**Hand-over note after the visit to the spraying contractor**

The customer sprays field crops under contract, and flies and mends its own fleet. It wants a battery-powered six-rotor crop-spraying drone for 30 litres of liquid. We expect to build 300 a year.

**Spraying**
- At least 4 L/min in all, over a swath of 5 m from 2 m above the crop.
- One tankful on one charge, landing with a fifth of the charge left.
- Peak thrust of at least twice the full take-off weight, for gusts and sudden climbs.

**Handling**
- Two people lift it with its battery and no liquid: 45 kg at most.
- It starts from a trailer pad 3.2 m square, with the rotors turning inside the edges.
- Packed for the road, it stands in a pickup bed in a space 1.35 m long, 0.85 m wide and 1.05 m high. Crews want it ready, or packed again, in three minutes without tools.
- Liquid and battery are renewed between flights in two minutes, again without tools.
- It lands on stubble and ridges. Everything except the landing gear stays 150 mm clear of level ground.

**Battery**
It must take the packs that the customer already owns: 51.8 V, 28 Ah, 10.1 kg, 100 mm fore and aft, 220 mm across and 262 mm high. Two blades, 20 × 3 mm and 50 mm apart, point down under a head that overhangs the back; they lie 84 mm behind the pack's middle. The left end has a pocket for a catch.

**Surroundings and repairs**
Spray chemicals, dust, rain and a daily wash with a hose: IP65. Legs, arms, blades, pumps and spray tips get broken or worn. The customer's mechanics want to change them in a barn with ordinary hand tools.

# The design

## Loads from the field

The limits add up to 75 kg at take-off, or 736 N. I budget 36.3 kg for aircraft and battery, so 66.3 kg full. Structure and thrust are worked at the upper figures.

I take 294 N as each drive's peak thrust. Six give 1,764 N, 2.4 times 736 N.

## Choices that shape the aircraft

| Question | Taken | Rejected, and why |
|---|---|---|
| Rotor diameter | 965 mm | 1,067 mm fits the pad, but with the whole layout scaled up to suit, the nose arm grows by about 90 mm. Hanging, its end would strike the floor; now it clears by 35 mm. |
| Packing the side arms | Wrapped along the body on pivots tilted 18° | Hanging, they reach 830 mm below pivots that are at most 580 mm high. Folded level, front and rear arms collide. |
| Place of the tank | Middle, battery behind | With the places exchanged, 30 kg of liquid at 188 mm gives 55 N·m of trim that vanishes during a flight. |
| Arm lock | Over-centre lever | A screwed collar must hold 226 N·m ÷ 26.5 mm = 8.5 kN. At 0.15 friction on thread and face that takes about 70 N·m by hand. |

## Rotors and drives

Neighbouring rotors clear each other by about 50 mm. At 66.3 kg each lifts 108 N. Its 0.73 m² disc needs 0.84 kW ideally; I allow 29 A at 51.8 V, or 1.5 kW. At the limit of 75 kg a hover takes 29 × (75/66.3)^1.5 = 35 A, or 1.8 kW, so the motors are rated for 1,850 W without a break. A rating of 1.5 kW would be passed at the 70.7 kg that I now estimate, which takes 32 A. Hard climbs use the short-time rating.

The motor drives the propeller directly, with 4.6 N·m rated and 10 N·m peak. At the model's 4,100 rpm that peak is 4.3 kW, but 294 N ideally needs 3.8 kW, and a propeller wastes more than the difference. The torque for hover and peak must come from the maker's curves, and may ask for a larger motor. Two 6901 bearings carry the shaft. Blades fold on 8 mm shoulder screws.

The arm is carbon tube, 45 × 42 mm. At the socket's end, peak thrust bends it with 294 N × 664 mm = 195 N·m, or 90 MPa.

## A hinge that thrust tries to open

A side hinge sees 294 N × 769 mm = 226 N·m. The joint tips about the edge of its 53 mm ring, and pin and latch share the pull: 226 N·m ÷ 26.5 mm ÷ 2 = 4.3 kN each.

A 130 mm cam lever pulls an M5 screw 10° past centre. The screw is set a full turn past snug, which presses each of four conical spring washers by 0.2 mm. At about 18 kN/mm, as for steel ones, they hold only 3.6 kN, and 3.2 kN once the latch has worn by 0.1 mm. That is below the 4.3 kN peak, so the joint would gape. I want 6 kN, which takes a stiffer stack of springs; the lever then takes about 73 N at its tip. A leaf catch keeps the lever shut. The closed faces set the arm's position, so the pivot needs no fine adjustment.

The front arms fold back and up, the rear arms forward and down. Nose and tail arms hang against polyurethane buffers. Lined clips hold the side arms on the road.

## A frame with a hole through it

Tank and battery drop in from above, so a central plate is impossible. Two 64 mm channel rails and three cross members form a ladder. The tank's shoulders rest on the rails. Bevelled guides leave its sump 1.5 mm of play a side, and lead its outlet probe into a floating dry-break dock. By weight alone the tank would leave the dock whenever the aircraft is thrown down faster than it falls. A 20 mm strap therefore crosses it behind the filler, and a cam buckle on each rail grips the strap. A full tank of 32 kg that pushes up with its own weight pulls 157 N on each buckle if it rises level. But the strap lies 94 mm behind the tank's middle, so the front rises first, about the rear edge some 50 mm behind the strap. Each buckle then takes up to 157 × 144/50 = 452 N, and each millimetre that the strap gives lifts the outlet by 2.9 mm. The dock allows 6 mm, so the strap may give 2 mm. That is 0.6% of its 336 mm a side; if the webbing stretches more at 452 N, a second strap is needed ahead of the tank's middle. With both cams pressed, the strap lifts off.

Sheet decks above and below each end carry the nose or tail arm as a couple: 294 N × 535 mm ÷ 65.9 mm = 2.4 kN in each.

Moulded guides hold the pack with 0.4 mm of play, and one carries the catch. The socket's contacts float, so they take no side load.

## Standing on stubble

Legs straight down from their sockets would stand 164 mm from the centreline. With the mass taken at rail height, 570 mm, the aircraft tips at 16°. Cranking them out to 290 mm raises this to 27°. Skids join the feet, and cross braces and stays tie the legs and carry dock and radars. The lowest radar is 190 mm up.

## Water and wires

Two 5 L/min pumps each feed four nozzles through a flow meter and 8 mm hose. Eight tips pass 4.7 L/min at 3 bar. They hang on yokes near the side motors, the outermost 1.96 m apart. A rubber mount lets a yoke give way to crops.

A 16 mm² pair runs to a power board at each end, which feeds three drives. Leads run inside rails and arms. A rubber bush in each arm root takes the pull of folding.

## Materials and processes at 300 a year

| Pieces | Material | Process and what it asks |
|---|---|---|
| Rails, bulkheads, shoulders, hinges, motor mounts | 6061-T6 | Extruded, sawn, milled: one constant section each |
| Decks, battery floor, brackets | 5052-H32, 1.9 mm | Laser-cut; brackets bent |
| Legs, yoke tubes | 6061-T6 tube | Bent soft, then heat-treated; one radius per piece |
| Latch levers, stop blocks | 7075-T6 | Milled from bar |
| Pivot pins, barrel nuts, cam barrels | 42CrMo4, nickelled | Turned |
| Bushes; cam seats | Phosphor bronze | Turned; milled |
| Safety catches | 301 spring strip | Laser-cut, formed |
| Tank | HDPE, 3 mm | Rotationally moulded; loose mould pieces form the grips |
| Covers | ASA, 2 mm | Vacuum formed, 3° draft |
| Yoke tees | PA6-GF30 | Injection moulded, three slides |
| Battery guides; caps | Acetal; PP | Injection moulded |
| Arm clips | PA6 | Routed plate |
| Tank-cap seals; yoke mounts; lead bushes | FKM; EPDM; CR | Cut; moulded; die-cut |
| Gaskets; skid cushions | Foam | Cut; moulded round the legs |

Arm tubes, motors, controllers, blades, pumps, nozzles, radars, avionics modules and the tank strap with its buckles are bought.

## Building and mending

Rails, bulkheads and shoulders come first, then lower decks, arm roots and power boards. Landing gear, pumps and finished arms follow. The arms' leads are drawn in and plugged before the upper decks close. Avionics, gaskets, covers and hoses come next, then tank, strap and battery; propellers go on last.

A leg comes off with its runner: two cross bolts and two leg clamps free both legs and their skid, and a collar then releases the leg. On the right, the cable ties of the radar leads are cut first. A pump unplugs from outside. An arm leaves with its pivot pin, but cover and upper deck must come off to unplug it. Hinge bases are bonded to their roots for stiffness.

## Check against the brief

| Target | Verdict |
|---|---|
| 30 litres | To be tested by filling |
| 45 kg | To be weighed. The estimate of 40.7 kg with wires and hoses is 4.4 kg over my budget. Motors for 1,850 W may weigh more than the 0.98 kg that I take for each, and must fit into the 4.3 kg left. |
| Twice the weight in thrust | To be tested. The drives' assumed peak is 2.4 times at 75 kg, which neither the motors' torque nor the 120 A controllers, at 130 A, bear out. Even twice the weight draws about 6 × 29 × (245/108)^1.5 = 595 A for a moment, through a battery socket rated at 300 A. Each second of that adds 10 m/s of climb, so socket, leads and the boards' 250 A terminals must be tested at their share for 5 s, and replaced if they overheat. The customer must tell us at what current the pack cuts out and stops every drive; the drives must be capped below it, and a cap under 595 A misses this target. |
| 3.2 m pad | Met: 2.86 × 2.71 m over the rotors |
| Packed size | Met: about 1.25 m long, 0.74 m wide and 0.93 m high, within 1.35 × 0.85 × 1.05 m. Turned aside for folding, the front yokes stand out to about 0.99 m, so they are turned down again on their wing screws once the arms are folded. Leaning out by 24°, their nozzles then span 2 × (225 + 283 × sin 24°) = 680 mm, inside the rear blades' 0.74 m, and the yokes clear the rear latches by about 50 mm. Packing takes a little longer for it. |
| Ready or packed in three minutes | No tools: met. Time: to be tested |
| Liquid and battery in two minutes | No tools: met. Time: to be tested. Changing the tank costs seconds for the strap, and a full one is a lift for two; otherwise it is refilled in place |
| 4 L/min | 4.7 by the tips' rating; hose losses to be tested |
| 5 m swath | To be tested in rotor wash |
| One tank a charge | To be tested. At 70.7 kg a hover takes 6 × 32 = 192 A; 6.4 min of it uses 20.5 of 28 Ah, before transit. A fifth left allows 22.4 Ah. |
| 150 mm clearance | Met: 190 mm |
| Customer's pack | Met for the sizes given: 0.4 mm of play round 100 × 220 mm, slots 50 mm apart and 84 mm behind the middle. The heights of head and pocket and the blades' length aren't in the brief, and must be measured on a pack before the guides are tooled |
| IP65 | To be tested. Resistance to spray chemicals isn't shown: PU hoses, PA6 tees, EPDM mounts and ASA covers must be soaked in the products that the customer names, and changed if they swell or crack |
| Repairs | Met for legs, blades, pumps and tips; arms need a deck off. A damaged hinge base can't be changed alone, as it is bonded, so its spare is supplied ready bonded to a shoulder or arm root, which unscrews. |

Weak spots, both still open:

- Each 0.1 mm of wear costs a latch an eighth of its pull, so tension must be checked regularly. Springs, screw and cam must be tested at 6 kN.
- Standing at 75 kg, a leg bends to about 78 MPa, so a landing near 3.5 g may bend it for good. On a ridge two legs may carry it all, and 1.8 g is then enough. A stronger leg tube must be worked out for the ridges and sink rates that the customer names. Drop tests must settle this.

Open points, which hold up the release:

- Battery socket, leads and board terminals at peak current, and the pack's cut-out current. The model that follows has neither stronger parts nor a cap on the drives.
- Springs that give the latch 6 kN, which the model lacks, and then its test at that pull.
- The motors' torque for hover and peak, from the maker's curves, and larger motors if it falls short.
- Legs for landings on ridges.
- The strap's test with a full tank that pushes up with its own weight: the outlet must stay in its dock.

design.py (build123d, millimetres) builds the pieces and their assembly, and ends with product, the parts list, where each made piece names the folder of its shop programs. Its other words: bodies: what moves as one, the first standing still; joins: how the copies of a body hold; joints: a tree, each at 0 in the pose drawn; stops: copies that meet at the end of a range; order: each copy with the way it comes from, and how far; show: about six seconds of the product at work; limbs: a latch, tab or flap that bends as part of its piece; carries: the load of its use; yearly: how many are made in a year; spec: the ratings, loads, sizes and flows of such a product; drives: what moves each axis; tools: tool points with their payload; balances: it walks, flies, swims or balances; harnesses: wires and cables with their ends, holds and runs, cut to length. Part 1 of 4:

FILE: design.py
"""Six-rotor crop sprayer with a 30 litre drop-in tank. The nose points along +x."""

import functools
import math
from collections import defaultdict, namedtuple

from build123d import *


X, Y, Z = Vector(1, 0, 0), Vector(0, 1, 0), Vector(0, 0, 1)
BOTH = (1, -1)
PITCH = {3: 0.5, 4: 0.7, 5: 0.8, 6: 1.0, 8: 1.25}  # ISO metric coarse
CLEAR = {3: 3.4, 4: 4.5, 5: 5.5, 6: 6.6}
SHEET = 1.9
LAMINATE = 2.0

# Frame
ARM_Z = 570
RAIL_H, RAIL_Y, RAIL_END = 64, 170, 288
CHORD_W, CHORD_H, RAIL_WEB = 12, 10, 2
LIP_W, LIP_END = 12, 114
RAIL_LOW, RAIL_TOP = ARM_Z - RAIL_H / 2, ARM_Z + RAIL_H / 2
RAIL_IN, CHORD_Y = RAIL_Y - CHORD_W, RAIL_Y - CHORD_W / 2
BELLY, DECK_TOP = RAIL_LOW - SHEET, RAIL_TOP + SHEET
BOLT_Z = 26.5
RAIL_WINDOW = (46, 38, 16)  # way for an arm's leads
SHOULDER_BOLT_X = (184, 265)
BEAM_X = (SHOULDER_BOLT_X[0], -122, -SHOULDER_BOLT_X[1])  # front bulkhead, bay divider, rear bulkhead
BEAM_W, BEAM_WEB = 10, 1.6
BEAM_WINDOWS, BEAM_WINDOW = (-126, 126), (46, 32, 10)  # ways for the leads; the closed web keeps spills off the boards
SPAR_FROM, SPAR_ANGLE, SPAR_L, SPAR_PITCH = (283, 149), -56, 128, 100  # cut from the bulkheads' section
DECK_BOLT_X = (254, 280)
DECK_BEAM_Y = 95
GUIDE_X, GUIDE_Z, GUIDE_L, GUIDE_H, GUIDE_PLAY = 58, -26, 140, 11, 1.5  # four guides lead the tank's probe into its dock

# Arms
TUBE_D, TUBE_BORE = 45, 42  # stock carbon tube 45 x 42
SIDE_MOTOR, SIDE_ANGLE, SIDE_ROLL, SIDE_FOLD = (507, 949), 70, 18, 115
END_MOTOR_X, END_RISE, END_FOLD = 893, 8, 98
ROOT_X, ROOT_Z, ROOT_BACK, ROOT_W = 374, 578, 356, 68
ROOT_BOLTS = [(363, 27), (363, 13)]  # four to a deck share 2.4 kN, a fifth of what buckles the aluminium upper deck
ROOT_BOSS, ROOT_BOSS_D = 28, 51
SHOULDER_BOSS, SHOULDER_T, SHOULDER_H, SHOULDER_FLANGE = 22, 6, 63, (176, 273)
STUB_L, STUB_D, STUB_BORE = 32, 44.94, 34
SIDE_REACH = (SIDE_MOTOR[1] - RAIL_Y) / math.sin(math.radians(SIDE_ANGLE))
SHOULDER_X = SIDE_MOTOR[0] - SIDE_REACH * math.cos(math.radians(SIDE_ANGLE))

# Hinge: x runs outward from the closed faces, the pivot lies on -y and the latch on +y
HINGE_D, HINGE_COLLAR, HINGE_WAIST, PAD_W = 53, 52.6, 50.5, 10
HINGE_WAY, WAY_EDGE = 38, 1.5  # the leads slide over this chamfer as the arm folds
PAD_Z, RIB_LAND = 27, 26.8
BASE_L, SOCKET_L, SOCKET_STOP = 38, 105, 30
COLLAR_END, WAIST_END, LUG_ROOT_R = 36, 60, 2
PIVOT, PIVOT_D, BUSH_D, KNUCKLE_R = (7, -34), 6, 8, 7
TONGUE_W, FORK_GAP, FORK_W = 20, 20.2, 34
FLANK_STOCK, FLANK_END = 0.5, -26.6  # tongue and fork are extruded full, and milled to their running fit
# Peak thrust bends a side hinge with 226 N m, and pulls on the latch with 4.3 kN (1.6 kN in a hover). Four conical spring washers
# hold it at 6 kN over 0.8 of travel, so that 0.1 of wear costs an eighth. Greased, cam and barrel take 73 N at the lever's tip.
ANCHOR, ANCHOR_D, LINK_GAP = (-10, 36.5), 10, 9
LUG_W, LUG_L, LUG_TOP, LUG_WEB, LUG_BEVEL = 24, 16, 43.5, 33.5, (3, 2.5)
CAM_R, CAM_THROW, OVER_CENTRE = 7, 1.8, 10
BARREL_D, BARREL_L, BARREL_FLAT, JOURNAL_D = 11, 11.6, 4, 6
LEVER_L, LEVER_GAP, LEVER_CORNER = 130, 12, 2.5
LEVER_BRIDGE, LEVER_LEDGE, LEVER_FLOOR, LEVER_HEEL = 58, 9, -4.6, (52, 68)
SEAT_R, SEAT_T, SEAT_DEPTH, SEAT_Y, SEAT_SLOT, SEAT_SCREW_Y = CAM_R + CAM_THROW, 3.3, 0.6, (27.3, 40), 5.6, 30.3
DRAW_SCREW = ("ISO4762", 5, 50)  # A4-80 with a locking patch; set a full turn past snug
DISC_D, DISC_BORE, DISC_T, DISC_H, DISCS = 11, 5.3, 1.2, 1.25, 4  # DIN 6796 M5, 1.45 high when free
CATCH_T, CATCH_W, CATCH_R, CATCH_FOOT, CATCH_LEG, CATCH_LEAN = 0.38, 8, 2, 11, 18, 14
CATCH_BITE, CATCH_PLAY, CATCH_PRESSED = 1.5, 0.6, 7
BARREL = (LUG_L + SEAT_T - SEAT_DEPTH + SEAT_R, ANCHOR[1])
LEVER_OPEN, LINK_OPEN = 85, 25
LEVER_RANGE = {(1, 0): 116, (-1, 0): 116, (1, 1): 116, (-1, 1): 110}
LINK_RANGE = {(1, 0): 66, (-1, 0): 82, (1, 1): 40, (-1, 1): 27}  # until the open lever meets the body
EAR_X, EAR_Y, EAR_TOP, SLIT, SLIT_SAW = (68, 91), -30.5, -36, 2, 50
SLIT_END = (50, -45)
RIM_L = 6
BASE_SCREW_X, SOCKET_SCREW_X = -20, 81
SIDE_ARM = SIDE_REACH - SHOULDER_BOSS - BASE_L  # hinge face to motor axis
END_ARM = (END_MOTOR_X - ROOT_X) / math.cos(math.radians(END_RISE)) - ROOT_BOSS - BASE_L
CLIP_X, CLIP_T, CLIP_RIB, CLIP_BORE, CLIP_OUTER = 149, 12, 5, 57, 77
LINER_SEAT, LINER_SLANT, LINER_MOUTH = (49.5, 45.2), 13, 42  # the tube crosses its seat aslant; 45 N at the motor pull it past the lips
CLIP_LEAN = 7  # the jaw faces the way from which the arm comes

# Drive: the origin is where the motor's axis crosses the tube's
MOUNT_L, MOUNT_D, MOUNT_W, MOUNT_TOP, MOUNT_FLAT, MOUNT_BORE = 94, 51, 60, 27, 27, 45.1
MOUNT_WINDOW, MOUNT_FOOT_R, MOUNT_SCREW_PITCH = (8.5, 37), 4.5, 20
MOUNT_EAR, MOUNT_EAR_Y, MOUNT_EAR_Z, MOUNT_FOOT, MOUNT_FOOT_Z = (36, -31), (-6, 8), -36, (54, 42, 2.5), -45
MOTOR_BOLT, MOTOR_SEAT = 70 / 2 / math.sqrt(2), 22  # four M4 on a 70 circle
TUBE_PAST = 45
ESC_X, ESC_W, ESC_TOP = (-88, 57), 60, 51
MOTOR_D, STATOR_D, STATOR_H, STATOR_Z, BELL_TOP = 104, 96, 20, 62, 92
SHAFT_D, BEARING_D, BEARING_W, BEARING_Z = 12, 24, 6, (55, 78)  # 6901
SLOTS, MAGNETS = 36, 42
HUB_W, HUB_T, HUB_POST, HUB_BOLT = 26, 8, 30, 25 / 2 / math.sqrt(2)  # four M3 on a 25 circle
BLADE_PIVOT, BLADE_ROOT_T, BLADE_PIN, ROTOR_D = 35, 8, 8, 965
BLADE_SWING, BLADE_SPLAY, BLADE_STOWED = 109, 12, 5
BLADE_GRIP, BLADE_THREAD, BLADE_HEAD = 20, 9, (13, 3)  # the shoulder stands 4.7 deep in hub and strap, and bears a blade's 3.6 kN at 48 MPa
WASHER_T, WAVE_GAP, STRAP_T = 1.6, 1.0, 4.76  # the spring washer is 0.5 thick and 1.6 high when free
BLADE_Z = BELL_TOP + HUB_T + WASHER_T + BLADE_ROOT_T / 2
STRAP_Z = BLADE_Z + BLADE_ROOT_T / 2 + WAVE_GAP
# Blade rows: distance from the pivot, leading edge, trailing edge, thickness, pitch angle
BLADE_ROWS = [(12, 13, -13, 7, 0), (24, 14, -15, 7, 3), (38, 18, -25, 7, 10), (56, 23, -45, 7, 15), (76, 26, -61, 7, 17), (100, 26, -61, 7, 17),
              (150, 24, -54, 6, 16), (220, 21, -45, 5, 14), (300, 18, -35, 4, 12), (380, 15, -24, 3, 10), (ROTOR_D / 2 - BLADE_PIVOT, 12, -16, 2, 9)]

# Spray yoke: the origin is on the tube's axis
YOKE_BACK, YOKE_DROP, YOKE_SPAN, YOKE_LEG, YOKE_BEND = 105, 177, 140, 52, 28
YOKE_D, YOKE_WALL, STEM_D, STEM_WALL = 12.7, 1.2, 15.875, 1.0
SLEEVE_L, SLEEVE_D, SLEEVE_NECK, SLEEVE_BOSS, SLEEVE_RIM, SLEEVE_FOOT = 64, 52, 48.5, 32, 3, 37
SLEEVE_RIM_D, SLEEVE_SLIT_Y, SLEEVE_EARS, SLEEVE_SCREW_Z = 51.4, 7.5, (-7, 12.5), -31
YOKE_STOW = 50  # for folding a yoke is turned about its arm, clear of legs and motors; the front ones are then turned back
WING_SCREW_L = 16
FLEX_D, FLEX_L = 23, 60
FLEX_SPIGOT, FLEX_SOCKET, FLEX_BOLT, FLEX_TIGHT = 12, 16, 9, 0.3  # the rubber is pushed over spigot and stem, and cross-bolted to each
TEE_L, TEE_D, TEE_NECK, TEE_NECK_D, TEE_STOP, TEE_PORT, TEE_FLOOR = 52, 18, 28, 21, 9, 13, 9.5
FLEX_KNEE, YOKE_SWING = SLEEVE_FOOT + FLEX_L / 2, 60  # the rubber lets a yoke give way to crops
NOZZLE_TOP, NOZZLE_BORE = YOKE_DROP + YOKE_LEG - 14, YOKE_D + 0.15

LEG_D, LEG_WALL, LEG_BEND = 22.225, 1.5, 55
CUSHION_D, CUSHION_UP, CUSHION_END, CUFF_L = 42, 106, 316, (12, 22)
LEG_X, KNEE_Z, SKID_Y, SKID_CORNER, SKID_END = 183, 442, 290, 434, 280
FOOT_L, FOOT_W, FOOT_T, FOOT_PITCH, FOOT_H, FOOT_BOLT = 52, 28, 5, 42, 40, 26
LEG_PATH = [Vector(LEG_X, CHORD_Y, BELLY - FOOT_T), Vector(LEG_X, CHORD_Y, KNEE_Z), Vector(SKID_CORNER, SKID_Y, CUSHION_D / 2), Vector(SKID_END, SKID_Y, CUSHION_D / 2)]
SPLICE_D, SPLICE_L = 19.05, 70
BRACE_D, BRACE_WALL, CLAMP_Z, STAY_Y = 15.875, 1.0, 227, 65
TONGUE_T, PLUG_L, PLUG_EYE, EYE_R = 6, 16, 16, 6
LEG_CLAMP_L, STAY_CLAMP_L, CLAMP_WALL, CLAMP_EAR, CLAMP_REACH = 22, 18, 3, 5, 10.5
JAW_L, CLAMP_GAP = 26, TONGUE_T + 2 * 0.8  # a ring grips its tube before its ears flatten the wave washers
SADDLE_REACH, SADDLE_Y = 15, (-5, 11)

# Tank: the origin is on the parting plane, level with the rails' tops
TANK_X, TANK_WALL, TANK_EDGE, TANK_BLEND = 19, 3, 9, 6
TANK_L, TANK_W, TANK_H, TANK_CORNER, TANK_TOP_W, TANK_EAVE = 310, 430, 121, 44, 356, 58
SUMP_X, SUMP_W, SUMP_CORNER, SUMP_KNEE, SUMP_CHINE, SUMP_LOW = (-97, 151), 270, 32, (-236, -210), -272, -300
CHANNEL_X, CHANNEL_W = 68, 70
FINGER_GRIP, PARTING_SEAM = (70, 44, 48), [(-100, 80), (130, 168)]
FILLER_AT, FILLER_TILT, FILLER_D, FILLER_CAP_D, FILLER_CAP_H = (0, -190, 152), 30, 116, 130, 28
FILLER_AXIS = Vector(0, -math.sin(math.radians(FILLER_TILT)), math.cos(math.radians(FILLER_TILT)))
NECK_D, NECK_BORE, FILLER_BORE, SMALL_CAP_H, CAP_WALL, SEAL_T = 42, 25, 96, 16, 2.5, 1.5
FILLER_H, NECK_H, FILLER_PITCH, NECK_PITCH, THREAD_RELIEF = 26, 15, 3, 2, 1.2
CAP_SKIRT, BEAD_H, BEAD_INSET = 2, 0.5, 5.5
SEAL_GAP = BEAD_H + 0.8 * SEAL_T  # hand tight, a cap's narrow bead squeezes its seal by a fifth
VENT_AT, OUTLET_AT, DRAIN_AT = (0, 105, TANK_H), (0, 0, SUMP_LOW), (CHANNEL_X, 0, -275)
DOCK_W, DOCK_H, DOCK_FUNNEL, DOCK_PORT_Z, DOCK_BOLT = 44, 55, 22, 9, 16  # the funnel catches a tank that hangs 4 degrees askew
PROBE_D, PROBE_IN = 16, 15  # seals and stays open 6 either way
BOBBIN_D, BOBBIN_H, BOBBIN_STUD = 10, 10, 10  # four let the dock follow the tank's play at 24 N/mm
BELT_X, BELT_W, BELT_T, BELT_PLAY, BELT_TAIL = -75, 20, 1.5, 0.3, 80  # the strap ties the tank down behind its filler
BUCKLE_W, BUCKLE_FOOT, BUCKLE_Z = 24, 4, (BOLT_Z, GUIDE_Z)

# Covers: heights count from the rim
COVER_Z, COVER_T, COVER_DRAFT, COVER_EDGE = 544, 2, 3, 7
RIM_GASKET_T, GASKET_T, GASKET_GAP, SPACER_D, SPACER_L = 9, 4, 3, 6, 7  # seated on its spacers, a cover squeezes the foam by about a quarter
ARCH_GASKET_T, ARCH_SQUEEZE, LEAD_NOTCH = 8, 1.7, (3.2, 4.6)
FRONT_PLAN, FRONT_ROUND = [(177, 180), (296, 180), (398, 112)], (9, 60, 36)
REAR_PLAN, REAR_ROUND = [(243, 178), (393, 178)], (9, 52)
RIDGE, RIDGE_KINK, RIDGE_SLOPE = (45, 160, 0.32), 305, 0.75  # half width, height, and the flanks' lean
CROWN, CROWN_KINK, CROWN_SLOPE = (131, 430), 276, 0.62  # height and radius
ROOF_SCREW_X, ROOF_SCREWS, ROOF_SEAT = 196, {78: 60, 150: 40}, 9  # each screw's y, and the length of its standoff
REAR_ROOF, REAR_KINK, REAR_SLOPE = 111, 335, 0.3
NOTCH_X, NOTCH_Z, ARCH_W = 290, DECK_TOP + GASKET_GAP - COVER_Z, 58
ARCH_Z = ROOT_Z + 3
ARCH_TOP = ARCH_Z + ARCH_W / 2 - COVER_Z
LUG_Y, LUG_SIZE = 74, (12, 18, 16)

# Battery and its cage
BATTERY_X, BATTERY_SIZE, BATTERY_CORNER, BATTERY_LOW = -188, (100, 220, 262), 10, 428
POST_LEG, POST_T, POST_PLAY, CAGE_FOOT = 20, 1.6, 0.6, (22, 10, 2.5)
CRADLE_PLAY, CRADLE_WALL, CRADLE_WRAP, CRADLE_H = 0.4, 3, 20, RAIL_H - 0.3  # guides hold the pack above its centre of mass
CRADLE_FLARE, CRADLE_FUNNEL = (7, 12), (25, 38)  # lead-ins fore and aft, and to the side: out and up
FUNNEL_W, CRADLE_DRAFT = 92, 1 / 100
HOOK_W, HOOK_Z, HOOK_BITE, HOOK_PULLED = 36, 646, 3, 6  # a finger draws the pack's catch back with 11 N
SOCKET_X, SOCKET_SIZE = -272, (44, 110, 44)
POLE_Y, POLE_BLADE, POLE_FLOAT, CONTACT_T = 25, (20, 3, 18), 1.5, 0.8  # the contacts follow the pack's 0.6 of play
SOCKET_BAY = (SOCKET_SIZE[0] / 2 - SOCKET_X + 1, SOCKET_SIZE[1] + 2)

# Equipment
PUMP_AT, PUMP_WALL_X, PUMP_PORT_Z = (300, 67), 270, 442
PUMP_PORT, METER_PORT, PUMP_SOCKET = 34, 22, (28, 0, 62)
HOSE_D, PUSH_IN = 8, 15  # push-in fittings for 8 mm hose
METER_AT, METER_Z, METER_FOOT = (300, 136), 524, 9
CAMERA_AT, ANTENNA_AT, WHIP_AT = (353, 0, 486), (232, 195), (244, 190)
BOARD_W, BOARD_T, BOARD_LIFT = 110, 2.0, 18
BOARD_Z = BELLY + BOARD_LIFT + 2
BOARD_SPAN = {1: (-62, 26), -1: (-26, 16)}
BOARD_BOLTS = {1: [(20, 48), (20, -48), (-56, 24), (-56, -48), (-21, 23), (-21, -23)], -1: [(11, 48), (11, -48), (-21, 23), (-21, -23)]}
BOARD_ROTORS = {1: (1, 2, 6), -1: (4, 5, 3)}  # middle, +y and -y socket of each board
PACK_VOLTS, HOVER_AMPS, CLIMB_AMPS = 51.8, 29, 45  # for each drive, the hover at 66.3 kg; at 70.7 kg the boards bear a climb at 1.25 g without end
LINK_NETS = {1: ["PWM1", "PWM2", "PWM6", "PUMP1", "PUMP2", "FLOW1", "FLOW2", "V5", "SGND"], -1: ["PWM4", "PWM5", "PWM3", "SGND"]}
BOARD_TERMINALS = {1: [(-34, 45), (-54, 45)], -1: [(8, 23), (8, -23)]}  # plus and minus
TERMINAL_W, TERMINAL_H, TERMINAL_PIN, TERMINAL_HOLE, LUG_T = 13, 10.5, 1.5, 1.47, 2
TERMINAL_PINS = [(2.54 * i, 2.54 * k) for i in range(-2, 3) for k in range(-2, 3)]
BOARD_X = {1: 272, -1: 298}
TRAY_X, TRAY_SIZE, TRAY_LIFT = 240, (72, 100), 35
RADAR_BOLT = 22
TRAY_BOLTS = (29, 43)
PUMP_BOLT_Y, PUMP_BOLT_Z = 31, (478, 514)
PUMP_BRACKET, CAMERA_BRACKET, CAMERA_WALL_X = (212, 26, 66), (44, 24, 60), 337  # width, flange, drop
BRACKET_BOLT, BEND_R = 17, 2
ARM_LEAD, FEEDER, TAIL_LEAD = 11.2, 15.8, 4.2  # across their braids
LEAD_BUSH_X, LEAD_BUSH_T, WINDOW_SEAL_T = -46, 10, 4  # slit rubber that grips a lead and shuts its way
WINDOW_WAYS = {(1, 1): [(139, 0, FEEDER)], (1, -1): [(-139, 0, TAIL_LEAD)], (-1, 1): [(124, 3, ARM_LEAD)], (-1, -1): [(-124, 3, ARM_LEAD), (-115, -9, TAIL_LEAD)]}  # y, height and size
GROMMET_HOLE = 18
GROMMET_WAYS = {"Pump grommet": [(-3.5, 0, 4.6), (4, 2, 2.4), (0, 5.5, 1.8)], "Grommet": [(0, 0, 2.7)], "Tail grommet": [(0, 0, 3.6)]}
GROMMETS = {1: [(293, 105), (293, -105), (205, -100), (312, 35)], -1: [(290, 85)]}  # toward that end
DECK_WINDOWS = {1: [(209, 102, 28, 40), (209, -102, 28, 40), (312, 58, 34, 30), (312, -58, 34, 30)], -1: [(305, 78, 18, 18), (305, -78, 18, 18), (255, -30, 17, 32), (313, 0, 38, 80)]}  # x, y, length, width; the last lies over the rear terminals


# ---------------------------------------------------------------- features

Bore = namedtuple("Bore", "at along d depth tap thread")


def plain(at, along, d, depth):
    return Bore(Vector(at), Vector(along), d, depth, 0, 0)


def tapped(at, along, size, thread, depth=None):
    """A tapped hole; a blind one is drilled three pitches past its thread."""
    return Bore(Vector(at), Vector(along), round(size - PITCH[size], 1), depth or thread + 3 * PITCH[size], size, thread)


def rod(at, along, d, length, mode=Mode.ADD):
    add(Solid.make_cylinder(d / 2, length, Plane(Vector(at), z_dir=Vector(along))), mode=mode)


def block(xs, ys, zs, corner=0, about=Axis.Z, mode=Mode.ADD):
    """A block between two x, two y and two z, with its edges along one axis rounded."""
    spans = [sorted(span) for span in (xs, ys, zs)]
    solid = Solid.make_box(*(b - a for a, b in spans), Plane(tuple(a for a, _ in spans)))
    add(solid.fillet(corner, solid.edges().filter_by(about)) if corner else solid, mode=mode)


def wide(size, centre=0):
    return (centre - size / 2, centre + size / 2)


def drill(holes):
    """Drills the holes, each with its 118 degree point; threads stand at their major diameter."""
    tools = []
    for hole in holes:
        r = hole.d / 2
        mouth = [(hole.tap / 2, 0), (hole.tap / 2, hole.thread), (r, hole.thread)] if hole.tap else [(r, 0)]
        outline = [(0, 0), *mouth, (r, hole.depth), (0, hole.depth + r / math.tan(math.radians(59)))]
        section = Face(Wire.make_polygon([(u, 0, v) for u, v in outline]))
        tools.append(Plane(hole.at, z_dir=hole.along) * Solid.revolve(section, 360, Axis.Z))
    add(tools, mode=Mode.SUBTRACT)


def turned(outline, on=Plane.XY, mode=Mode.ADD):
    """Revolves (radius, height) points about the plane's normal."""
    add(on * Solid.revolve(Face(Wire.make_polygon([(r, 0, z) for r, z in outline])), 360, Axis.Z), mode=mode)


def shave(at, outward):
    """Takes off all that lies beyond a plane."""
    split(bisect_by=Plane(Vector(at), z_dir=Vector(outward)), keep=Keep.BOTTOM)


def mirrored(half):
    """An outline that is symmetric about its first axis, from one half."""
    return [*((u, -v) for u, v in half), *reversed(half)]


def near(shapes, points):
    return [min(shapes, key=lambda s: (Vector(s.center()) - Vector(p)).length) for p in points]


def polar(length, degrees):
    return Vector(length * math.cos(math.radians(degrees)), length * math.sin(math.radians(degrees)), 0)


def corners(x, y):
    return [(a * x, b * y) for a in BOTH for b in BOTH]


# ---------------------------------------------------------------- tank

# The seats of the welded necks: place, axis, opening
FILLER_SEAT = Vector(FILLER_AT) - FILLER_AXIS * FILLER_H
NECK_SEATS = [(FILLER_SEAT, FILLER_AXIS, FILLER_BORE), (VENT_AT, Z, NECK_BORE), (OUTLET_AT, -Z, NECK_BORE), (DRAIN_AT, X, NECK_BORE)]
TICK, TICK_X, TICK_PITCH = (16, 2.4, 0.4), 88, 17  # two litres to a tick
TANK_LEAN = (TANK_W - TANK_TOP_W) / 2 / (TANK_H - TANK_EAVE)
SHOULDER_TICKS = [(TICK_X, TANK_LEAN * max(z - TANK_EAVE, 0) - TANK_W / 2, z) for z in range(TICK_PITCH, 7 * TICK_PITCH, TICK_PITCH)]
LEVEL_TICKS = {0: SHOULDER_TICKS[:3] + [(-20, -SUMP_W / 2, z) for z in range(-240, -70, 32)], math.degrees(math.atan(TANK_LEAN)): SHOULDER_TICKS[3:]}  # by the lean of their wall


def tank_scoop(inset):
    """The hand scoop in the front top edge of the shoulders."""
    with BuildPart() as scoop:
        block((70, 220), wide(320), (30, 170))
        shave(Vector(TANK_L / 2 - 38, 0, TANK_H) + Vector(-1, 0, -1.1).normalized() * inset, (-1, 0, -1.1))
        for side in BOTH:
            wall = Vector(-0.55, side, -0.6).normalized()
            shave(Vector(TANK_L / 2 - 38, side * 68, TANK_H) + wall * inset, wall)
    return scoop.part


def tank_shoulders(inset):
    half_l, half_w = TANK_L / 2 - inset, TANK_W / 2 - inset
    with BuildPart() as shoulders:
        with BuildSketch(Plane.XY.offset(inset)) as plan:
            Rectangle(2 * half_l, 2 * half_w)
            chamfer(plan.vertices(), TANK_CORNER - inset * (2 - math.sqrt(2)))
        extrude(amount=TANK_H - 2 * inset)
        for end, side in corners(1, 1):
            eave = Vector(end * (TANK_L / 2 - TANK_CORNER), side * TANK_W / 2, TANK_EAVE)
            for facet in [Vector(end, side, TANK_LEAN), *([Vector(0, side, TANK_LEAN)] if end > 0 else [])]:
                shave(eave - facet.normalized() * inset, facet)
        fillet(shoulders.edges(), 1.5 * TANK_EDGE - inset)
        for angle in (0, 180):
            add(tank_scoop(inset).rotate(Axis.Z, angle), mode=Mode.SUBTRACT)
        for side in BOTH:
            add(pillow((0, side * TANK_W / 2, 0), [size + 2 * inset for size in FINGER_GRIP], 12 + inset), mode=Mode.SUBTRACT)
    return shoulders.part


def pillow(centre, size, radius):
    solid = Solid.make_box(*size, Plane(Vector(centre) - Vector(size) / 2))
    return solid.fillet(radius, solid.edges())


def tank_sump(inset):
    with BuildPart() as sump:
        with BuildSketch(Plane.XY.offset(SUMP_LOW + inset)):
            with Locations((sum(SUMP_X) / 2, 0)):
                RectangleRounded(SUMP_X[1] - SUMP_X[0] - 2 * inset, SUMP_W - 2 * inset, SUMP_CORNER - inset)
        extrude(amount=30 - SUMP_LOW)
        for end, x, knee in zip((-1, 1), SUMP_X, SUMP_KNEE):
            chine, floor = Vector(end, 0, -1).normalized(), Vector(0, end * (SUMP_CHINE - SUMP_LOW), 45 - SUMP_W / 2).normalized()
            shave(Vector(x, 0, knee) - chine * inset, chine)
            shave(Vector(0, end * SUMP_W / 2, SUMP_CHINE) - floor * inset, floor)
        fillet([e for e in sump.edges() if e.bounding_box().max.Z < max(SUMP_KNEE) + 10], TANK_EDGE - inset)
        add(pillow((CHANNEL_X + 60, 0, -290), (120 + 2 * inset, CHANNEL_W + 2 * inset, 104 + 2 * inset), 12 + inset), mode=Mode.SUBTRACT)
        for x in SUMP_X:  # stiffening pockets in the corners
            for side in BOTH:
                for z, height in ((-96, 64), (-168, 48)):
                    add(pillow((x, side * SUMP_W / 2, z), (96 + 2 * inset, 40 + 2 * inset, height + 2 * inset), 12 + inset), mode=Mode.SUBTRACT)
    return sump.part


def creases(part, hollow):
    """The sharp edges of a solid: those in hollow corners, or those that stand out."""
    normals = defaultdict(list)
    for face in part.faces():
        for edge in face.edges():
            normals[edge].append(face.normal_at(edge @ 0.5))
    return [edge for edge, pair in normals.items() if pair[0].cross(pair[-1]).dot(edge % 0.5) * (-1 if hollow else 1) > 0.14]


@functools.cache
def tank_body(inset=0):
    """The tank's outer form, or with the wall as inset the room inside it."""
    with BuildPart() as body:
        add(tank_shoulders(inset))
        add(tank_sump(inset))
        rod(FILLER_SEAT - FILLER_AXIS * inset, -FILLER_AXIS, FILLER_D - 2 * inset, 66)
        fillet(creases(body.part, True), TANK_BLEND - TANK_WALL + inset)
        fillet([e for e in creases(body.part, False) if not e.is_closed and e.center().Z > max(SUMP_KNEE)], TANK_BLEND - inset)
        if not inset:
            fillet([e for e in body.edges().filter_by(GeomType.CIRCLE) if (e.arc_center - FILLER_SEAT).length < 0.1], TANK_WALL)
    return body.part


def make_tank():
    with BuildPart() as tank:
        add(tank_body())
        add(tank_body(TANK_WALL), mode=Mode.SUBTRACT)
        for seat, axis, opening in NECK_SEATS:
            rod(seat, -axis, opening, 2 * TANK_WALL, Mode.SUBTRACT)
        for lean, ticks in LEVEL_TICKS.items():
            with BuildSketch(*(Plane(at, X, Y.rotate(Axis.X, -lean)) for at in ticks)):
                SlotOverall(*TICK[:2])
            extrude(amount=TICK[2], both=True, mode=Mode.SUBTRACT)
        for span in PARTING_SEAM:
            block(wide(1), span, wide(0.6, TANK_H))
    return tank.part


def make_tank_strap():
    """Webbing as it lies over the tank, with a tail below each buckle."""
    under, over = ([(TANK_W / 2 + BELT_PLAY + t, -BELT_TAIL), (TANK_W / 2 + BELT_PLAY + t, TANK_EAVE + 0.27 * t), (TANK_TOP_W / 2 + BELT_PLAY + 0.57 * t, TANK_H + t)] for t in (0, BELT_T))
    with BuildPart() as part:
        with BuildSketch(Plane.YZ):
            Polygon(*under, *((-y, z) for y, z in reversed(under)), *((-y, z) for y, z in over), *reversed(over), align=None)
        extrude(amount=BELT_W / 2, both=True)
    return part.part


def make_strap_buckle():
    """Its foot stands on the rail's outer face; at the end of its arm a sprung cam grips the strap."""
    throat = TANK_W / 2 + BELT_PLAY + BELT_T / 2 - RAIL_Y
    with BuildPart() as part:
        block(wide(BUCKLE_W), (0, BUCKLE_FOOT), (-29.8, 31))
        block(wide(BUCKLE_W), (0, throat - 4), wide(6, 5))
        block(wide(BUCKLE_W), wide(14, throat), wide(22, 5))
        block(wide(18), (throat + 6, throat + 16), wide(3, 12))  # the cam's thumb lever
        block(wide(BELT_W + 0.4), wide(BELT_T + 0.1, throat), wide(40, 5), mode=Mode.SUBTRACT)
        drill([plain((0, BUCKLE_FOOT, z), -Y, CLEAR[4], BUCKLE_FOOT + 1) for z in BUCKLE_Z])
    return part.part


# ---------------------------------------------------------------- covers


def cover_plan(end, inset=0):
    """The outline of a cover at its rim, drawn toward +x."""
    half, radii = (FRONT_PLAN, FRONT_ROUND) if end > 0 else (REAR_PLAN, REAR_ROUND)
    with BuildSketch() as plan:
        Polygon(*mirrored(half), align=None)
        for (x, y), radius in zip(half, radii):
            fillet(near(plan.vertices(), [(x, y), (x, -y)]), radius + 8)
        if inset:
            offset(amount=-inset)
    return plan.sketch


def roof_slab(height, kink, slope, inset):
    """Level, and then falling toward the arm."""
    with BuildPart() as slab:
        block((160, 410), wide(380), (-5, height - inset))
        down = Vector(slope, 0, 1).normalized()
        shave(Vector(kink, 0, height) - down * inset, down)
        fillet(near(slab.edges(), [(kink, 0, height)]), 24 - inset)
    return slab.part


def roof_ridge(inset):
    half_w, height, lean = RIDGE
    with BuildPart() as ridge:
        add(roof_slab(height, RIDGE_KINK, RIDGE_SLOPE, inset))
        for flank in (Vector(0, side, lean).normalized() for side in BOTH):
            shave(Vector(0, math.copysign(half_w, flank.Y), height) - flank * inset, flank)
        fillet([e for e in ridge.edges() if e.center().Z > 80 and e.bounding_box().size.X > 1], 10 - inset)
    return ridge.part


def roof_crown(inset):
    """The front cover's shoulders: one arc, carried level and then down."""
    height, radius = CROWN
    kink = CROWN_KINK - inset * math.tan(math.atan(CROWN_SLOPE) / 2)
    with BuildPart() as crown:
        with BuildSketch(Plane.YZ.offset(kink)) as section:
            with Locations((0, height - radius)):
                Circle(radius - inset)
            bar(wide(400), (-10, 200), Mode.INTERSECT)
        extrude(section.sketch, amount=160, dir=-X)
        extrude(section.sketch, amount=170, dir=(1, 0, -CROWN_SLOPE))
        fillet(near(crown.edges(), [(kink, 0, height)]), 60 - inset)
        block((160, 410), wide(380), (-5, 200), mode=Mode.INTERSECT)
    return crown.part


def cover_roof(end, inset):
    """All that lies under a cover's roof."""
    if end < 0:
        return roof_slab(REAR_ROOF, REAR_KINK, REAR_SLOPE, inset)
    with BuildPart() as roof:
        add([roof_crown(inset), roof_ridge(inset)])
        fillet(creases(roof.part, True), 8 + inset)
    return roof.part


ROOF_SEATS = [(ROOF_SCREW_X, side * y, DECK_TOP + length + COVER_T - COVER_Z) for y, length in ROOF_SCREWS.items() for side in BOTH]
ROOF_HOLES = [plain(seat, -Z, CLEAR[3], COVER_T + 1) for seat in ROOF_SEATS]


@functools.cache
def cover_body(end, inset=0):
    with BuildPart() as body:
        extrude(cover_plan(end, inset), amount=170, taper=COVER_DRAFT)
        add(cover_roof(end, inset), mode=Mode.INTERSECT)
        walls = [f for f in body.faces() if 0 < f.normal_at().Z < 0.1]
        fillet({e for f in walls for e in f.edges() if e.bounding_box().min.Z > 10}, COVER_EDGE - inset)
        for x, y, z in ROOF_SEATS * (end > 0):  # dimples for the screws' heads
            add(Solid.make_cone(ROOF_SEAT / 2 + inset / 4, ROOF_SEAT / 2 + inset / 4 + 14, 10, Plane((x, y, z - inset))), mode=Mode.SUBTRACT)
    return body.part


def cover(end):
    with BuildPart() as shell:
        add(cover_body(end))
        add(cover_body(end, COVER_T), mode=Mode.SUBTRACT)
        block((100, NOTCH_X), wide(400), (-20, NOTCH_Z), 4, Axis.Y, Mode.SUBTRACT)
        block((ROOT_BACK, 420), wide(ARCH_W), (-40, ARCH_TOP), ARCH_W / 2 - 0.5, Axis.X, Mode.SUBTRACT)
        if end > 0:
            drill(ROOF_HOLES)
            block(wide(LEAD_NOTCH[0], ANTENNA_AT[0]), wide(400), wide(2 * LEAD_NOTCH[1], NOTCH_Z), LEAD_NOTCH[0] / 2 - 0.02, Axis.Y, Mode.SUBTRACT)  # ways for the antenna leads
        else:
            block((200, SOCKET_BAY[0]), wide(SOCKET_BAY[1]), (0, 200), 9, mode=Mode.SUBTRACT)
    return shell.part


def make_front_cover():
    return cover(1)


def make_rear_cover():
    return cover(-1)


# ---------------------------------------------------------------- blades


def aerofoil(x, lead, trail, thick, angle, hand):
    chord = lead - trail
    shape = [(1, 0.04), (0.7, 0.33), (0.35, 0.5), (0.1, 0.36), (0, 0), (0.1, -0.33), (0.35, -0.42), (0.7, -0.25), (1, -0.04)]
    points = [Vector(x, hand * (lead - chord * u), thick * v).rotate(Axis.X, hand * angle) for u, v in shape]
    return Wire([Edge.make_spline(points, parameters=list(range(len(points)))), Edge.make_line(points[-1], points[0])])


def blade(hand):
    """A blade along +x from its pivot; hand is 1 for an anticlockwise rotor."""
    with BuildPart() as wing:
        add(Solid.make_loft([aerofoil(*row, hand) for row in BLADE_ROWS]))
        block((-15, 22), wide(30), wide(BLADE_ROOT_T), 13)
        rod((0, 0, -BLADE_ROOT_T), Z, BLADE_PIN + 0.1, 2 * BLADE_ROOT_T, Mode.SUBTRACT)
    return wing.part


def make_blade_ccw():
    return blade(1)


def make_blade_cw():
    return blade(-1)


# ---------------------------------------------------------------- frame


def channel(width, chord, web):
    """A channel as high as the rails, with its back on the sketch's y axis and open toward +x."""
    with BuildSketch() as section:
        Rectangle(width, RAIL_H, align=(Align.MIN, Align.CENTER))
        with Locations((web, 0)):
            RectangleRounded(2 * width, RAIL_H - 2 * chord, 1, align=(Align.MIN, Align.CENTER), mode=Mode.SUBTRACT)
    return section.sketch


def rail_section(side):
    with BuildSketch() as section:
        add(channel(CHORD_W, CHORD_H, RAIL_WEB), rotation=90 + 90 * side)
        with Locations((side * LIP_W / 2, 1 - RAIL_H / 2)):
            Rectangle(LIP_W, 2)
    return section.sketch


def rail_cross_holes(side):
    bolts = [(x, z, CLEAR[5]) for x in (*SHOULDER_BOLT_X, *(-x for x in SHOULDER_BOLT_X), BEAM_X[1]) for z in (BOLT_Z, -BOLT_Z)]
    bolts += [(x, z, CLEAR[4]) for x, z in (*corners(CLIP_X, BOLT_Z), (GUIDE_X, GUIDE_Z), (-GUIDE_X, GUIDE_Z))]
    return [plain((x, 0, z), -side * Y, d, CHORD_W + 1) for x, z, d in bolts] + [tapped((BELT_X, 0, z), -side * Y, 4, CHORD_W) for z in BUCKLE_Z]


def rail_deck_holes(side):
    y = -side * CHORD_W / 2
    holes = [tapped((end * x, y, up * RAIL_H / 2), -up * Z, 4, CHORD_H + 1.5) for x in DECK_BOLT_X for end, up in corners(1, 1)]
    return holes + [tapped((end * LEG_X + x, y, -RAIL_H / 2), Z, 5, CHORD_H + 2) for end in BOTH for x in wide(FOOT_PITCH)]


def rail(side):
    """The origin is on the outer face, at the height of the arms."""
    with BuildPart() as part:
        extrude(Plane.YZ * rail_section(side), amount=RAIL_END, both=True)
        for end in BOTH:
            block((end * LIP_END, end * 300), (0, side * 20), wide(100), mode=Mode.SUBTRACT)
            block(wide(RAIL_WINDOW[0], end * SHOULDER_X), wide(10), wide(RAIL_WINDOW[1]), RAIL_WINDOW[2], Axis.Y, Mode.SUBTRACT)
        drill(rail_cross_holes(side) + rail_deck_holes(side))
    return part.part


def make_left_rail():
    return rail(1)


def make_right_rail():
    return rail(-1)


def beam_section():
    return Pos(-BEAM_W / 2, 0) * channel(BEAM_W, CHORD_H, BEAM_WEB)


BEAM_HOLES = [tapped((0, side * RAIL_IN, z), -side * Y, 5, 15) for side, z in corners(1, BOLT_Z)]
BEAM_HOLES += [tapped((0, y, up * RAIL_H / 2), -up * Z, 4, CHORD_H + 1.5) for y, up in corners(DECK_BEAM_Y, 1)]
BEAM_GUIDE_HOLES = [plain((-BEAM_W / 2, y, GUIDE_Z), X, CLEAR[3], BEAM_W + 1) for y in wide(2 * GUIDE_X)]


def bulkhead(holes):
    with BuildPart() as part:
        extrude(Plane.XZ * beam_section(), amount=RAIL_IN, both=True)
        for y in BEAM_WINDOWS:
            block(wide(20), wide(BEAM_WINDOW[0], y), wide(BEAM_WINDOW[1]), BEAM_WINDOW[2], Axis.X, Mode.SUBTRACT)
        drill(holes)
    return part.part


def make_bulkhead():
    return bulkhead(BEAM_HOLES + BEAM_GUIDE_HOLES)


def make_rear_bulkhead():
    return bulkhead(BEAM_HOLES)


def slit_way(at, d):
    """A close hole for a lead, and the slit through which the lead is laid in."""
    pierce([at], d)
    bar(wide(0.5, at[0]), (at[1], -50), Mode.SUBTRACT)


def make_window_seal(end, side):
    """Lies on the bulkhead's web, between its chords."""
    with BuildPart() as part:
        with BuildSketch():
            RectangleRounded(BEAM_WINDOW[0] + 10, BEAM_WINDOW[1] + 9, 8)
            for y, z, d in WINDOW_WAYS[end, side]:
                slit_way((y - side * BEAM_WINDOWS[1], z), d)
        extrude(amount=WINDOW_SEAL_T)
    return part.part


def make_lead_bush():
    with BuildPart() as part:
        with BuildSketch():
            Circle(STUB_BORE / 2 + 0.3)
            slit_way((0, 0), ARM_LEAD)
        extrude(amount=LEAD_BUSH_T)
    return part.part


SPAR_HOLES = [tapped((0, y, up * RAIL_H / 2), -up * Z, 4, CHORD_H + 1.5) for y, up in corners(SPAR_PITCH / 2, 1)]


def make_spar():
    with BuildPart() as part:
        extrude(Plane.XZ * beam_section(), amount=SPAR_L / 2, both=True)
        drill(SPAR_HOLES)
    return part.part


def spar_points(distances):
    """Places along both spars of an end, drawn toward +x."""
    return [(p.X, side * p.Y) for side in BOTH for p in (Vector(SPAR_FROM) + polar(s, SPAR_ANGLE) for s in distances)]


def deck_bolts(end):
    """The screws of a deck, drawn toward +x: into rails, bulkhead, spars and arm root."""
    half = [*((x, CHORD_Y) for x in DECK_BOLT_X), (abs(BEAM_X[1 - end]), DECK_BEAM_Y), *ROOT_BOLTS]
    return mirrored(half) + spar_points(wide(SPAR_PITCH, SPAR_L / 2))


def lug_places(end):
    """Where the cover's lugs meet its wall at the rim, with x pointing outward."""
    (x0, y0), (x1, y1) = FRONT_PLAN[1:] if end > 0 else REAR_PLAN
    slant = math.degrees(math.atan2(y1 - y0, x1 - x0))
    flank = Vector(x0, y0) + polar(38 if end > 0 else 70, slant)
    spots = [spot for side in BOTH for spot in ((x1, side * LUG_Y, 0), (flank.X, side * flank.Y, side * (slant + 90)))]
    return [Pos(x, y) * Rot(0, 0, angle) * Pos(-COVER_T, 0) for x, y, angle in spots]


LUG_HOLE = plain((-LUG_SIZE[0] / 2, 0, 0), Z, 2.3, 11)


def lug_bolts(end):
    return [tuple((place * Pos(LUG_HOLE.at)).position)[:2] for place in lug_places(end)]


def lug_section():
    with BuildSketch() as section:
        Polygon((-LUG_SIZE[0], 0), (0, 0), (-LUG_SIZE[2] * math.tan(math.radians(COVER_DRAFT)), LUG_SIZE[2]), (-LUG_SIZE[0], LUG_SIZE[2]), align=None)
    return section.sketch


def make_cover_lug():
    with BuildPart() as part:
        extrude(Plane.XZ * lug_section(), amount=LUG_SIZE[1] / 2, both=True)
        drill([LUG_HOLE])
    return part.part


def pierce(points, d):
    add([Pos(*point) * Face(Wire.make_circle(d / 2)) for point in points], mode=Mode.SUBTRACT)


POST_BOSS = 4
POST_BOLTS = corners(BATTERY_SIZE[0] / 2 + POST_PLAY + POST_BOSS, BATTERY_SIZE[1] / 2 + POST_PLAY + POST_BOSS)
BRACKET_BOLTS = [(PUMP_WALL_X - BRACKET_BOLT, y) for y in (-85, 0, 85)] + [(CAMERA_WALL_X - BRACKET_BOLT, y) for y in (-12, 12)]
CLINCH_NUTS = {1: BRACKET_BOLTS, -1: BRACKET_BOLTS[3:]}


def lower_deck(end):
    with BuildPart() as part:
        with BuildSketch():
            add(cover_plan(end))
            with Locations(*((LEG_X - FOOT_L / 2, side * CHORD_Y) for side in BOTH)):
                RectangleRounded(RAIL_END - LEG_X + FOOT_L / 2, FOOT_W, 3, align=(Align.MIN, Align.CENTER))
            if end > 0:
                with Locations(*((WHIP_AT[0], side * (WHIP_AT[1] - 10)) for side in BOTH)):
                    SlotCenterToCenter(20, 16, rotation=90)
                pierce(mirrored([WHIP_AT, (METER_AT[0] + METER_FOOT, METER_AT[1])]), CLEAR[4])
            else:
                with Locations((-BEAM_X[1] - 7, 0)):
                    RectangleRounded(RAIL_END + BEAM_X[1], 2 * RAIL_Y, 3, align=(Align.MIN, Align.CENTER))
                with Locations((-BATTERY_X, 0)):
                    RectangleRounded(BATTERY_SIZE[0] + 3, BATTERY_SIZE[1] + 3, 6, mode=Mode.SUBTRACT)
                pierce([(x - BATTERY_X, y) for x, y in POST_BOLTS] + mirrored([(-BEAM_X[1], DECK_BEAM_Y)]), CLEAR[4])
                pierce(mirrored([(x - BATTERY_X, y) for x, y in CRADLE_BOLTS]), CLEAR[3])
            pierce(CLINCH_NUTS[end], 5.4)  # self-clinching nuts M4
            pierce(deck_bolts(end), CLEAR[4])
            pierce(mirrored([(x, CHORD_Y) for x in wide(FOOT_PITCH, LEG_X)]), CLEAR[5])
            pierce(lug_bolts(end), CLEAR[3])
            pierce([(BOARD_X[end] + x, y) for x, y in BOARD_BOLTS[end]], 4.2)  # self-clinching standoffs M3
            pierce(GROMMETS[end], GROMMET_HOLE)
        extrude(amount=SHEET)
    return part.part


def make_front_lower_deck():
    return lower_deck(1)


def make_rear_lower_deck():
    return lower_deck(-1)


DECK_EDGE = {1: FRONT_PLAN[0][0] - 1, -1: REAR_PLAN[0][0] - 1}
DECK_HALF_W = 179
SOCKET_BOLTS = mirrored([(280, 44), (316, 54)])
TRAY_POSTS = [(TRAY_X + x, y) for x, y in corners(*TRAY_BOLTS)]
STANDOFFS = dict.fromkeys(TRAY_POSTS, TRAY_LIFT) | {(x, y): ROOF_SCREWS[abs(y)] for x, y, _ in ROOF_SEATS}


def upper_deck(end):
    """The compression chord of the nose or tail arm."""
    with BuildPart() as part:
        with BuildSketch() as plan:
            Polygon(*mirrored([(DECK_EDGE[end], DECK_HALF_W), (NOTCH_X - 4, DECK_HALF_W), (NOTCH_X - 2, RAIL_IN), (ROOT_X - 4, ROOT_W / 2 + 2)]), align=None)
            if end > 0:
                with Locations(*((ANTENNA_AT[0], side * (ANTENNA_AT[1] - 10)) for side in BOTH)):
                    SlotCenterToCenter(20, 26, rotation=90)
            fillet([v for v in plan.vertices() if abs(v.Y) < DECK_HALF_W + 1], 4)
            for x, y, length, width in DECK_WINDOWS[end]:
                with Locations((x, y)):
                    RectangleRounded(length, width, 8, mode=Mode.SUBTRACT)
            pierce(deck_bolts(end) + (mirrored([ANTENNA_AT]) if end > 0 else SOCKET_BOLTS), CLEAR[4])
            if end > 0:
                pierce(STANDOFFS, CLEAR[3])
        extrude(amount=SHEET)
    return part.part


def make_front_upper_deck():
    return upper_deck(1)


def make_rear_upper_deck():
    return upper_deck(-1)


def make_avionics_tray():
    with BuildPart() as part:
        with BuildSketch():
            RectangleRounded(*TRAY_SIZE, 7)
            pierce(corners(*TRAY_BOLTS), CLEAR[3])
        extrude(amount=LAMINATE)
    return part.part


def rim_gasket(end):
    with BuildPart() as part:
        with BuildSketch():
            add(cover_plan(end, 0.2))
            add(cover_plan(end, 8.2), mode=Mode.SUBTRACT)
            with Locations(*lug_bolts(end)):
                Circle(7.5)
            Rectangle(2 * NOTCH_X, 400, mode=Mode.SUBTRACT)
            pierce(lug_bolts(end), SPACER_D + 0.4)
        extrude(amount=RIM_GASKET_T)
    return part.part


def make_front_rim_gasket():
    return rim_gasket(1)


def make_rear_rim_gasket():
    return rim_gasket(-1)


def make_arch_gasket():
    """Closes a cover's arch round the arm's root; the origin is the middle of the arch."""
    r = ARCH_W / 2 + ARCH_SQUEEZE
    with BuildPart() as part:
        with BuildSketch():
            Circle(r)
            bar(wide(2 * r), (RAIL_LOW + RIM_GASKET_T - 1 - ARCH_Z, 0))
            Circle(ROOT_BOSS_D / 2, mode=Mode.SUBTRACT)
        extrude(amount=ARCH_GASKET_T)
    return part.part


def deck_gasket(end):
    with BuildPart() as part:
        with BuildSketch():
            add(cover_plan(end, 1.5))
            add(cover_plan(end, 6.5), mode=Mode.SUBTRACT)
            Rectangle(2 * (NOTCH_X - 6), 400, mode=Mode.INTERSECT)
            if end > 0:  # eyes round the bulkhead's screws
                with Locations(*(heads := mirrored([(BEAM_X[0], DECK_BEAM_Y)]))):
                    Circle(7.5)
                pierce(heads, 8.2)
        extrude(amount=GASKET_T)
    return part.part


def make_front_deck_gasket():
    return deck_gasket(1)


def make_rear_deck_gasket():
    return deck_gasket(-1)


BAY_BACK, BAY_TOP, BAY_GASKET_W = SOCKET_SIZE[0] / 2 - SOCKET_X, COVER_Z + REAR_ROOF - COVER_T + ARCH_SQUEEZE, 14


def make_bay_side_gasket():
    """On the battery socket's flank; it meets the rear cover's wall and roof. Drawn toward +x, with heights along y."""
    step_z, under, back = DECK_TOP + GASKET_T, BAY_TOP - BAY_GASKET_W, BAY_BACK + ARCH_GASKET_T
    low, high = (REAR_PLAN[0][0] + COVER_T - ARCH_SQUEEZE + (z - COVER_Z) * math.tan(math.radians(COVER_DRAFT)) for z in (step_z, BAY_TOP))
    front, inner = BAY_BACK - SOCKET_SIZE[0], low + BAY_GASKET_W
    with BuildPart() as part:
        with BuildSketch() as outline:
            Polygon((low, step_z), (front, step_z), (front, DECK_TOP), (inner, DECK_TOP), (inner, under), (back, under), (back, BAY_TOP), (high, BAY_TOP), align=None)
            fillet(near(outline.vertices(), [(high, BAY_TOP), (inner, under)]), COVER_EDGE - COVER_T + ARCH_SQUEEZE)
        extrude(amount=ARCH_GASKET_T)
    return part.part


def make_bay_back_gasket():
    with BuildPart() as part:
        block(wide(SOCKET_SIZE[1]), (-BAY_GASKET_W, 0), (0, ARCH_GASKET_T))
    return part.part


def guide_section(width):
    with BuildSketch() as section:
        Polygon((0, -GUIDE_H / 2), (0, GUIDE_H / 2), (4 - width, GUIDE_H / 2), (-width, 0), (-width, -GUIDE_H / 2), align=None)
    return section.sketch


GUIDE_HOLES = [tapped((x, 0, 0), -Y, 4, 10) for x in wide(2 * GUIDE_X)]
END_GUIDE_HOLES = [tapped((x, 0, 0), -Y, 3, 9) for x in wide(2 * GUIDE_X)]
GUIDE_W = RAIL_IN - SUMP_W / 2 - GUIDE_PLAY
END_GUIDE_W = {end: abs(beam - TANK_X - wall) - BEAM_W / 2 - GUIDE_PLAY for end, beam, wall in zip(BOTH, BEAM_X, reversed(SUMP_X))}


def guide(width, holes):
    with BuildPart() as part:
        extrude(Plane.YZ * guide_section(width), amount=GUIDE_L / 2, both=True)
        drill(holes)
    return part.part


def make_tank_guide():
    return guide(GUIDE_W, GUIDE_HOLES)


def make_front_tank_guide():
    return guide(END_GUIDE_W[1], END_GUIDE_HOLES)


def make_rear_tank_guide():
    return guide(END_GUIDE_W[-1], END_GUIDE_HOLES)


def post_section():
    """An angle round the battery's corner, which lies at the origin, with a screw boss behind it."""
    with BuildSketch() as section:
        Polygon((0, 0), (0, -POST_LEG), (POST_T, -POST_LEG), (POST_T, POST_T), (-POST_LEG, POST_T), (-POST_LEG, 0), align=None)
        with Locations((POST_BOSS, POST_BOSS)):
            RectangleRounded(2 * POST_BOSS, 2 * POST_BOSS, 1)
    return section.sketch


POST_L = BELLY - BATTERY_LOW
POST_HOLES = [tapped((POST_BOSS, POST_BOSS, 0), Z, 4, 10), tapped((POST_BOSS, POST_BOSS, POST_L), -Z, 4, 10)]


def make_battery_post():
    with BuildPart() as part:
        extrude(post_section(), amount=POST_L)
        drill(POST_HOLES)
    return part.part


def cradle_room(gap):
    """One end of the pack's outline, grown by a gap and flared fore and aft at the top."""
    y = BATTERY_SIZE[1] / 2 + gap
    with BuildPart() as room:
        for z, flare in ((0, 0), (CRADLE_H - CRADLE_FLARE[1], 0), (CRADLE_H, CRADLE_FLARE[0])):
            x = BATTERY_SIZE[0] / 2 + gap + flare - BATTERY_CORNER * CRADLE_DRAFT
            with BuildSketch(Plane.XY.offset(z)) as level:
                Polygon((-x - y * CRADLE_DRAFT, 0), (x + y * CRADLE_DRAFT, 0), (x, y), (-x, y), align=None)
                fillet(level.vertices().group_by(Axis.Y)[-1], BATTERY_CORNER + gap)
        loft(ruled=True)
    return room.part


CRADLE_Y = BATTERY_SIZE[1] / 2 + CRADLE_PLAY
CRADLE_BOLTS = [(x, CRADLE_Y + 5) for x in wide(56)]
CRADLE_HOLES = [plain((x, y, 0), Z, 2.3, 15) for x, y in CRADLE_BOLTS]
# The faces that the pack slides down, seen from the side: out from the pack, and up
BARB_Z, BARB_OUT = HOOK_Z + 0.5 - RAIL_LOW, -HOOK_BITE - CRADLE_PLAY
FUNNEL_FACE = [(0, CRADLE_H - CRADLE_WALL), (0, CRADLE_H), (CRADLE_FUNNEL[0], CRADLE_H + CRADLE_FUNNEL[1])]

TONGUE_FACE = [FUNNEL_FACE[0], (0, BARB_Z), (BARB_OUT, BARB_Z + 0.05), (BARB_OUT, BARB_Z + 1.5), (0, BARB_Z + 9), (CRADLE_FUNNEL[0], BARB_Z + CRADLE_FUNNEL[1])]
CRADLE_LEAVES = {1: [(wide(HOOK_W), TONGUE_FACE), *(((end * (HOOK_W / 2 + 2), end * FUNNEL_W / 2), FUNNEL_FACE) for end in BOTH)], -1: [(wide(FUNNEL_W), FUNNEL_FACE)]}


def cradle_rib(xs, outline):
    """A side view drawn out between two x; it narrows away from the pack, for the mould."""
    with BuildPart() as rib:
        with BuildSketch(Plane.YZ):
            Polygon(*((CRADLE_Y + y, z) for y, z in outline), align=None)
        extrude(amount=BATTERY_SIZE[0], both=True)
        for end, x in zip((-1, 1), sorted(xs)):
            shave((x, CRADLE_Y - CRADLE_WRAP, 0), (end, CRADLE_DRAFT, 0))
    return rib.part


def battery_guide(side):
    """Stands on the lower deck round one end of the pack; its flange bears on both bulkheads, its two ribs on the rail."""
    wall, top, rail = CRADLE_WALL, CRADLE_H, RAIL_IN - 0.2 - CRADLE_Y
    flange = [side * (x - BATTERY_X - end * (BEAM_W / 2 + 0.1)) for end, x in zip(BOTH, BEAM_X[1:])]
    with BuildPart() as part:
        add(cradle_room(CRADLE_PLAY + wall))
        add(cradle_rib(flange, [(-CRADLE_WRAP, top), (-CRADLE_WRAP, top - wall - 0.3), (9, top - wall), (9, top)]))
        add(cradle_room(CRADLE_PLAY), mode=Mode.SUBTRACT)
        shave((0, CRADLE_Y - CRADLE_WRAP, top), -Y)
        shave((0, CRADLE_Y - CRADLE_WRAP, top), (0, CRADLE_DRAFT, 1))
        for xs, face in CRADLE_LEAVES[side]:
            (_, knee), (out, tip) = face[-2:]
            add(cradle_rib(xs, [*face, (out + 2.4, tip - 1.8), (wall, knee - 1), (wall, top - wall)]))
        out, tip = FUNNEL_FACE[-1]
        for end in BOTH:
            add(cradle_rib((end * FUNNEL_W / 2, end * (FUNNEL_W / 2 - wall - 0.5)), [(0, top), (out, tip - 2), (rail, top), (rail, top - 7), (0, top - 8)]))
        for x, _ in CRADLE_BOLTS:
            add(cradle_rib(wide(8, x), [(0, 0), (8.5, 0), (8.5, 17), (0, 19)]))
        for hole in CRADLE_HOLES:
            turned([(0, 0), (hole.d / 2 + 0.07, 0), (hole.d / 2 - 0.07, hole.depth), (0, hole.depth)], Plane(hole.at), Mode.SUBTRACT)
    return part.part


def make_right_battery_guide():
    return battery_guide(-1)


def make_left_battery_guide():
    """A tongue in its funnel springs into a pocket of the seated pack."""
    return battery_guide(1)


def make_battery_floor():
    with BuildPart() as part:
        with BuildSketch():
            RectangleRounded(BATTERY_SIZE[0] + 22, BATTERY_SIZE[1] + 22, 6)
            with GridLocations(0, 70, 1, 3):
                RectangleRounded(70, 52, 10, mode=Mode.SUBTRACT)
            pierce(POST_BOLTS, CLEAR[4])
        extrude(amount=SHEET)
    return part.part


def bracket(size, flange_holes, wall_holes):
    """An angle under the deck: the flange points to -x, the wall hangs with its outer face at x = 0."""
    width, flange, drop = size
    with BuildPart() as part:
        with BuildSketch(Plane.XZ) as section:
            Polygon((0, 0), (-flange, 0), (-flange, -SHEET), (-SHEET, -SHEET), (-SHEET, -drop), (0, -drop), align=None)
            fillet(near(section.vertices(), [(0, 0)]), BEND_R + SHEET)
            fillet(near(section.vertices(), [(-SHEET, -SHEET)]), BEND_R)
        extrude(amount=width / 2, both=True)
        drill([plain((-BRACKET_BOLT, y, 0), -Z, CLEAR[4], 3) for y in flange_holes] + [plain((0, y, z - BELLY), -X, CLEAR[4], 3) for y, z in wall_holes])
    return part.part


PUMP_BRACKET_HOLES = ([y for _, y in BRACKET_BOLTS[:3]], [(side * PUMP_AT[1] + y, z) for side, y in corners(1, PUMP_BOLT_Y) for z in PUMP_BOLT_Z])
CAMERA_BRACKET_HOLES = ([y for _, y in BRACKET_BOLTS[3:]], [(y, CAMERA_AT[2]) for y in (-12, 12)])


def make_pump_bracket():
    return bracket(PUMP_BRACKET, *PUMP_BRACKET_HOLES)


def make_camera_bracket():
    return bracket(CAMERA_BRACKET, *CAMERA_BRACKET_HOLES)


# ---------------------------------------------------------------- arm roots and hinges

SHOULDER_AXIS = polar(1, SIDE_ANGLE)
ROOT_AXIS = Vector(math.cos(math.radians(END_RISE)), 0, math.sin(math.radians(END_RISE)))


def stub(axis, start):
    """The hollow spigot that takes a hinge base."""
    r = STUB_D / 2
    turned([(0, start - 1), (r, start - 1), (r, start + STUB_L - 1), (r - 0.5, start + STUB_L - 0.5), (0, start + STUB_L - 0.5)], Plane((0, 0, 0), z_dir=axis))
    rod(-30 * axis, axis, STUB_BORE, 120, Mode.SUBTRACT)
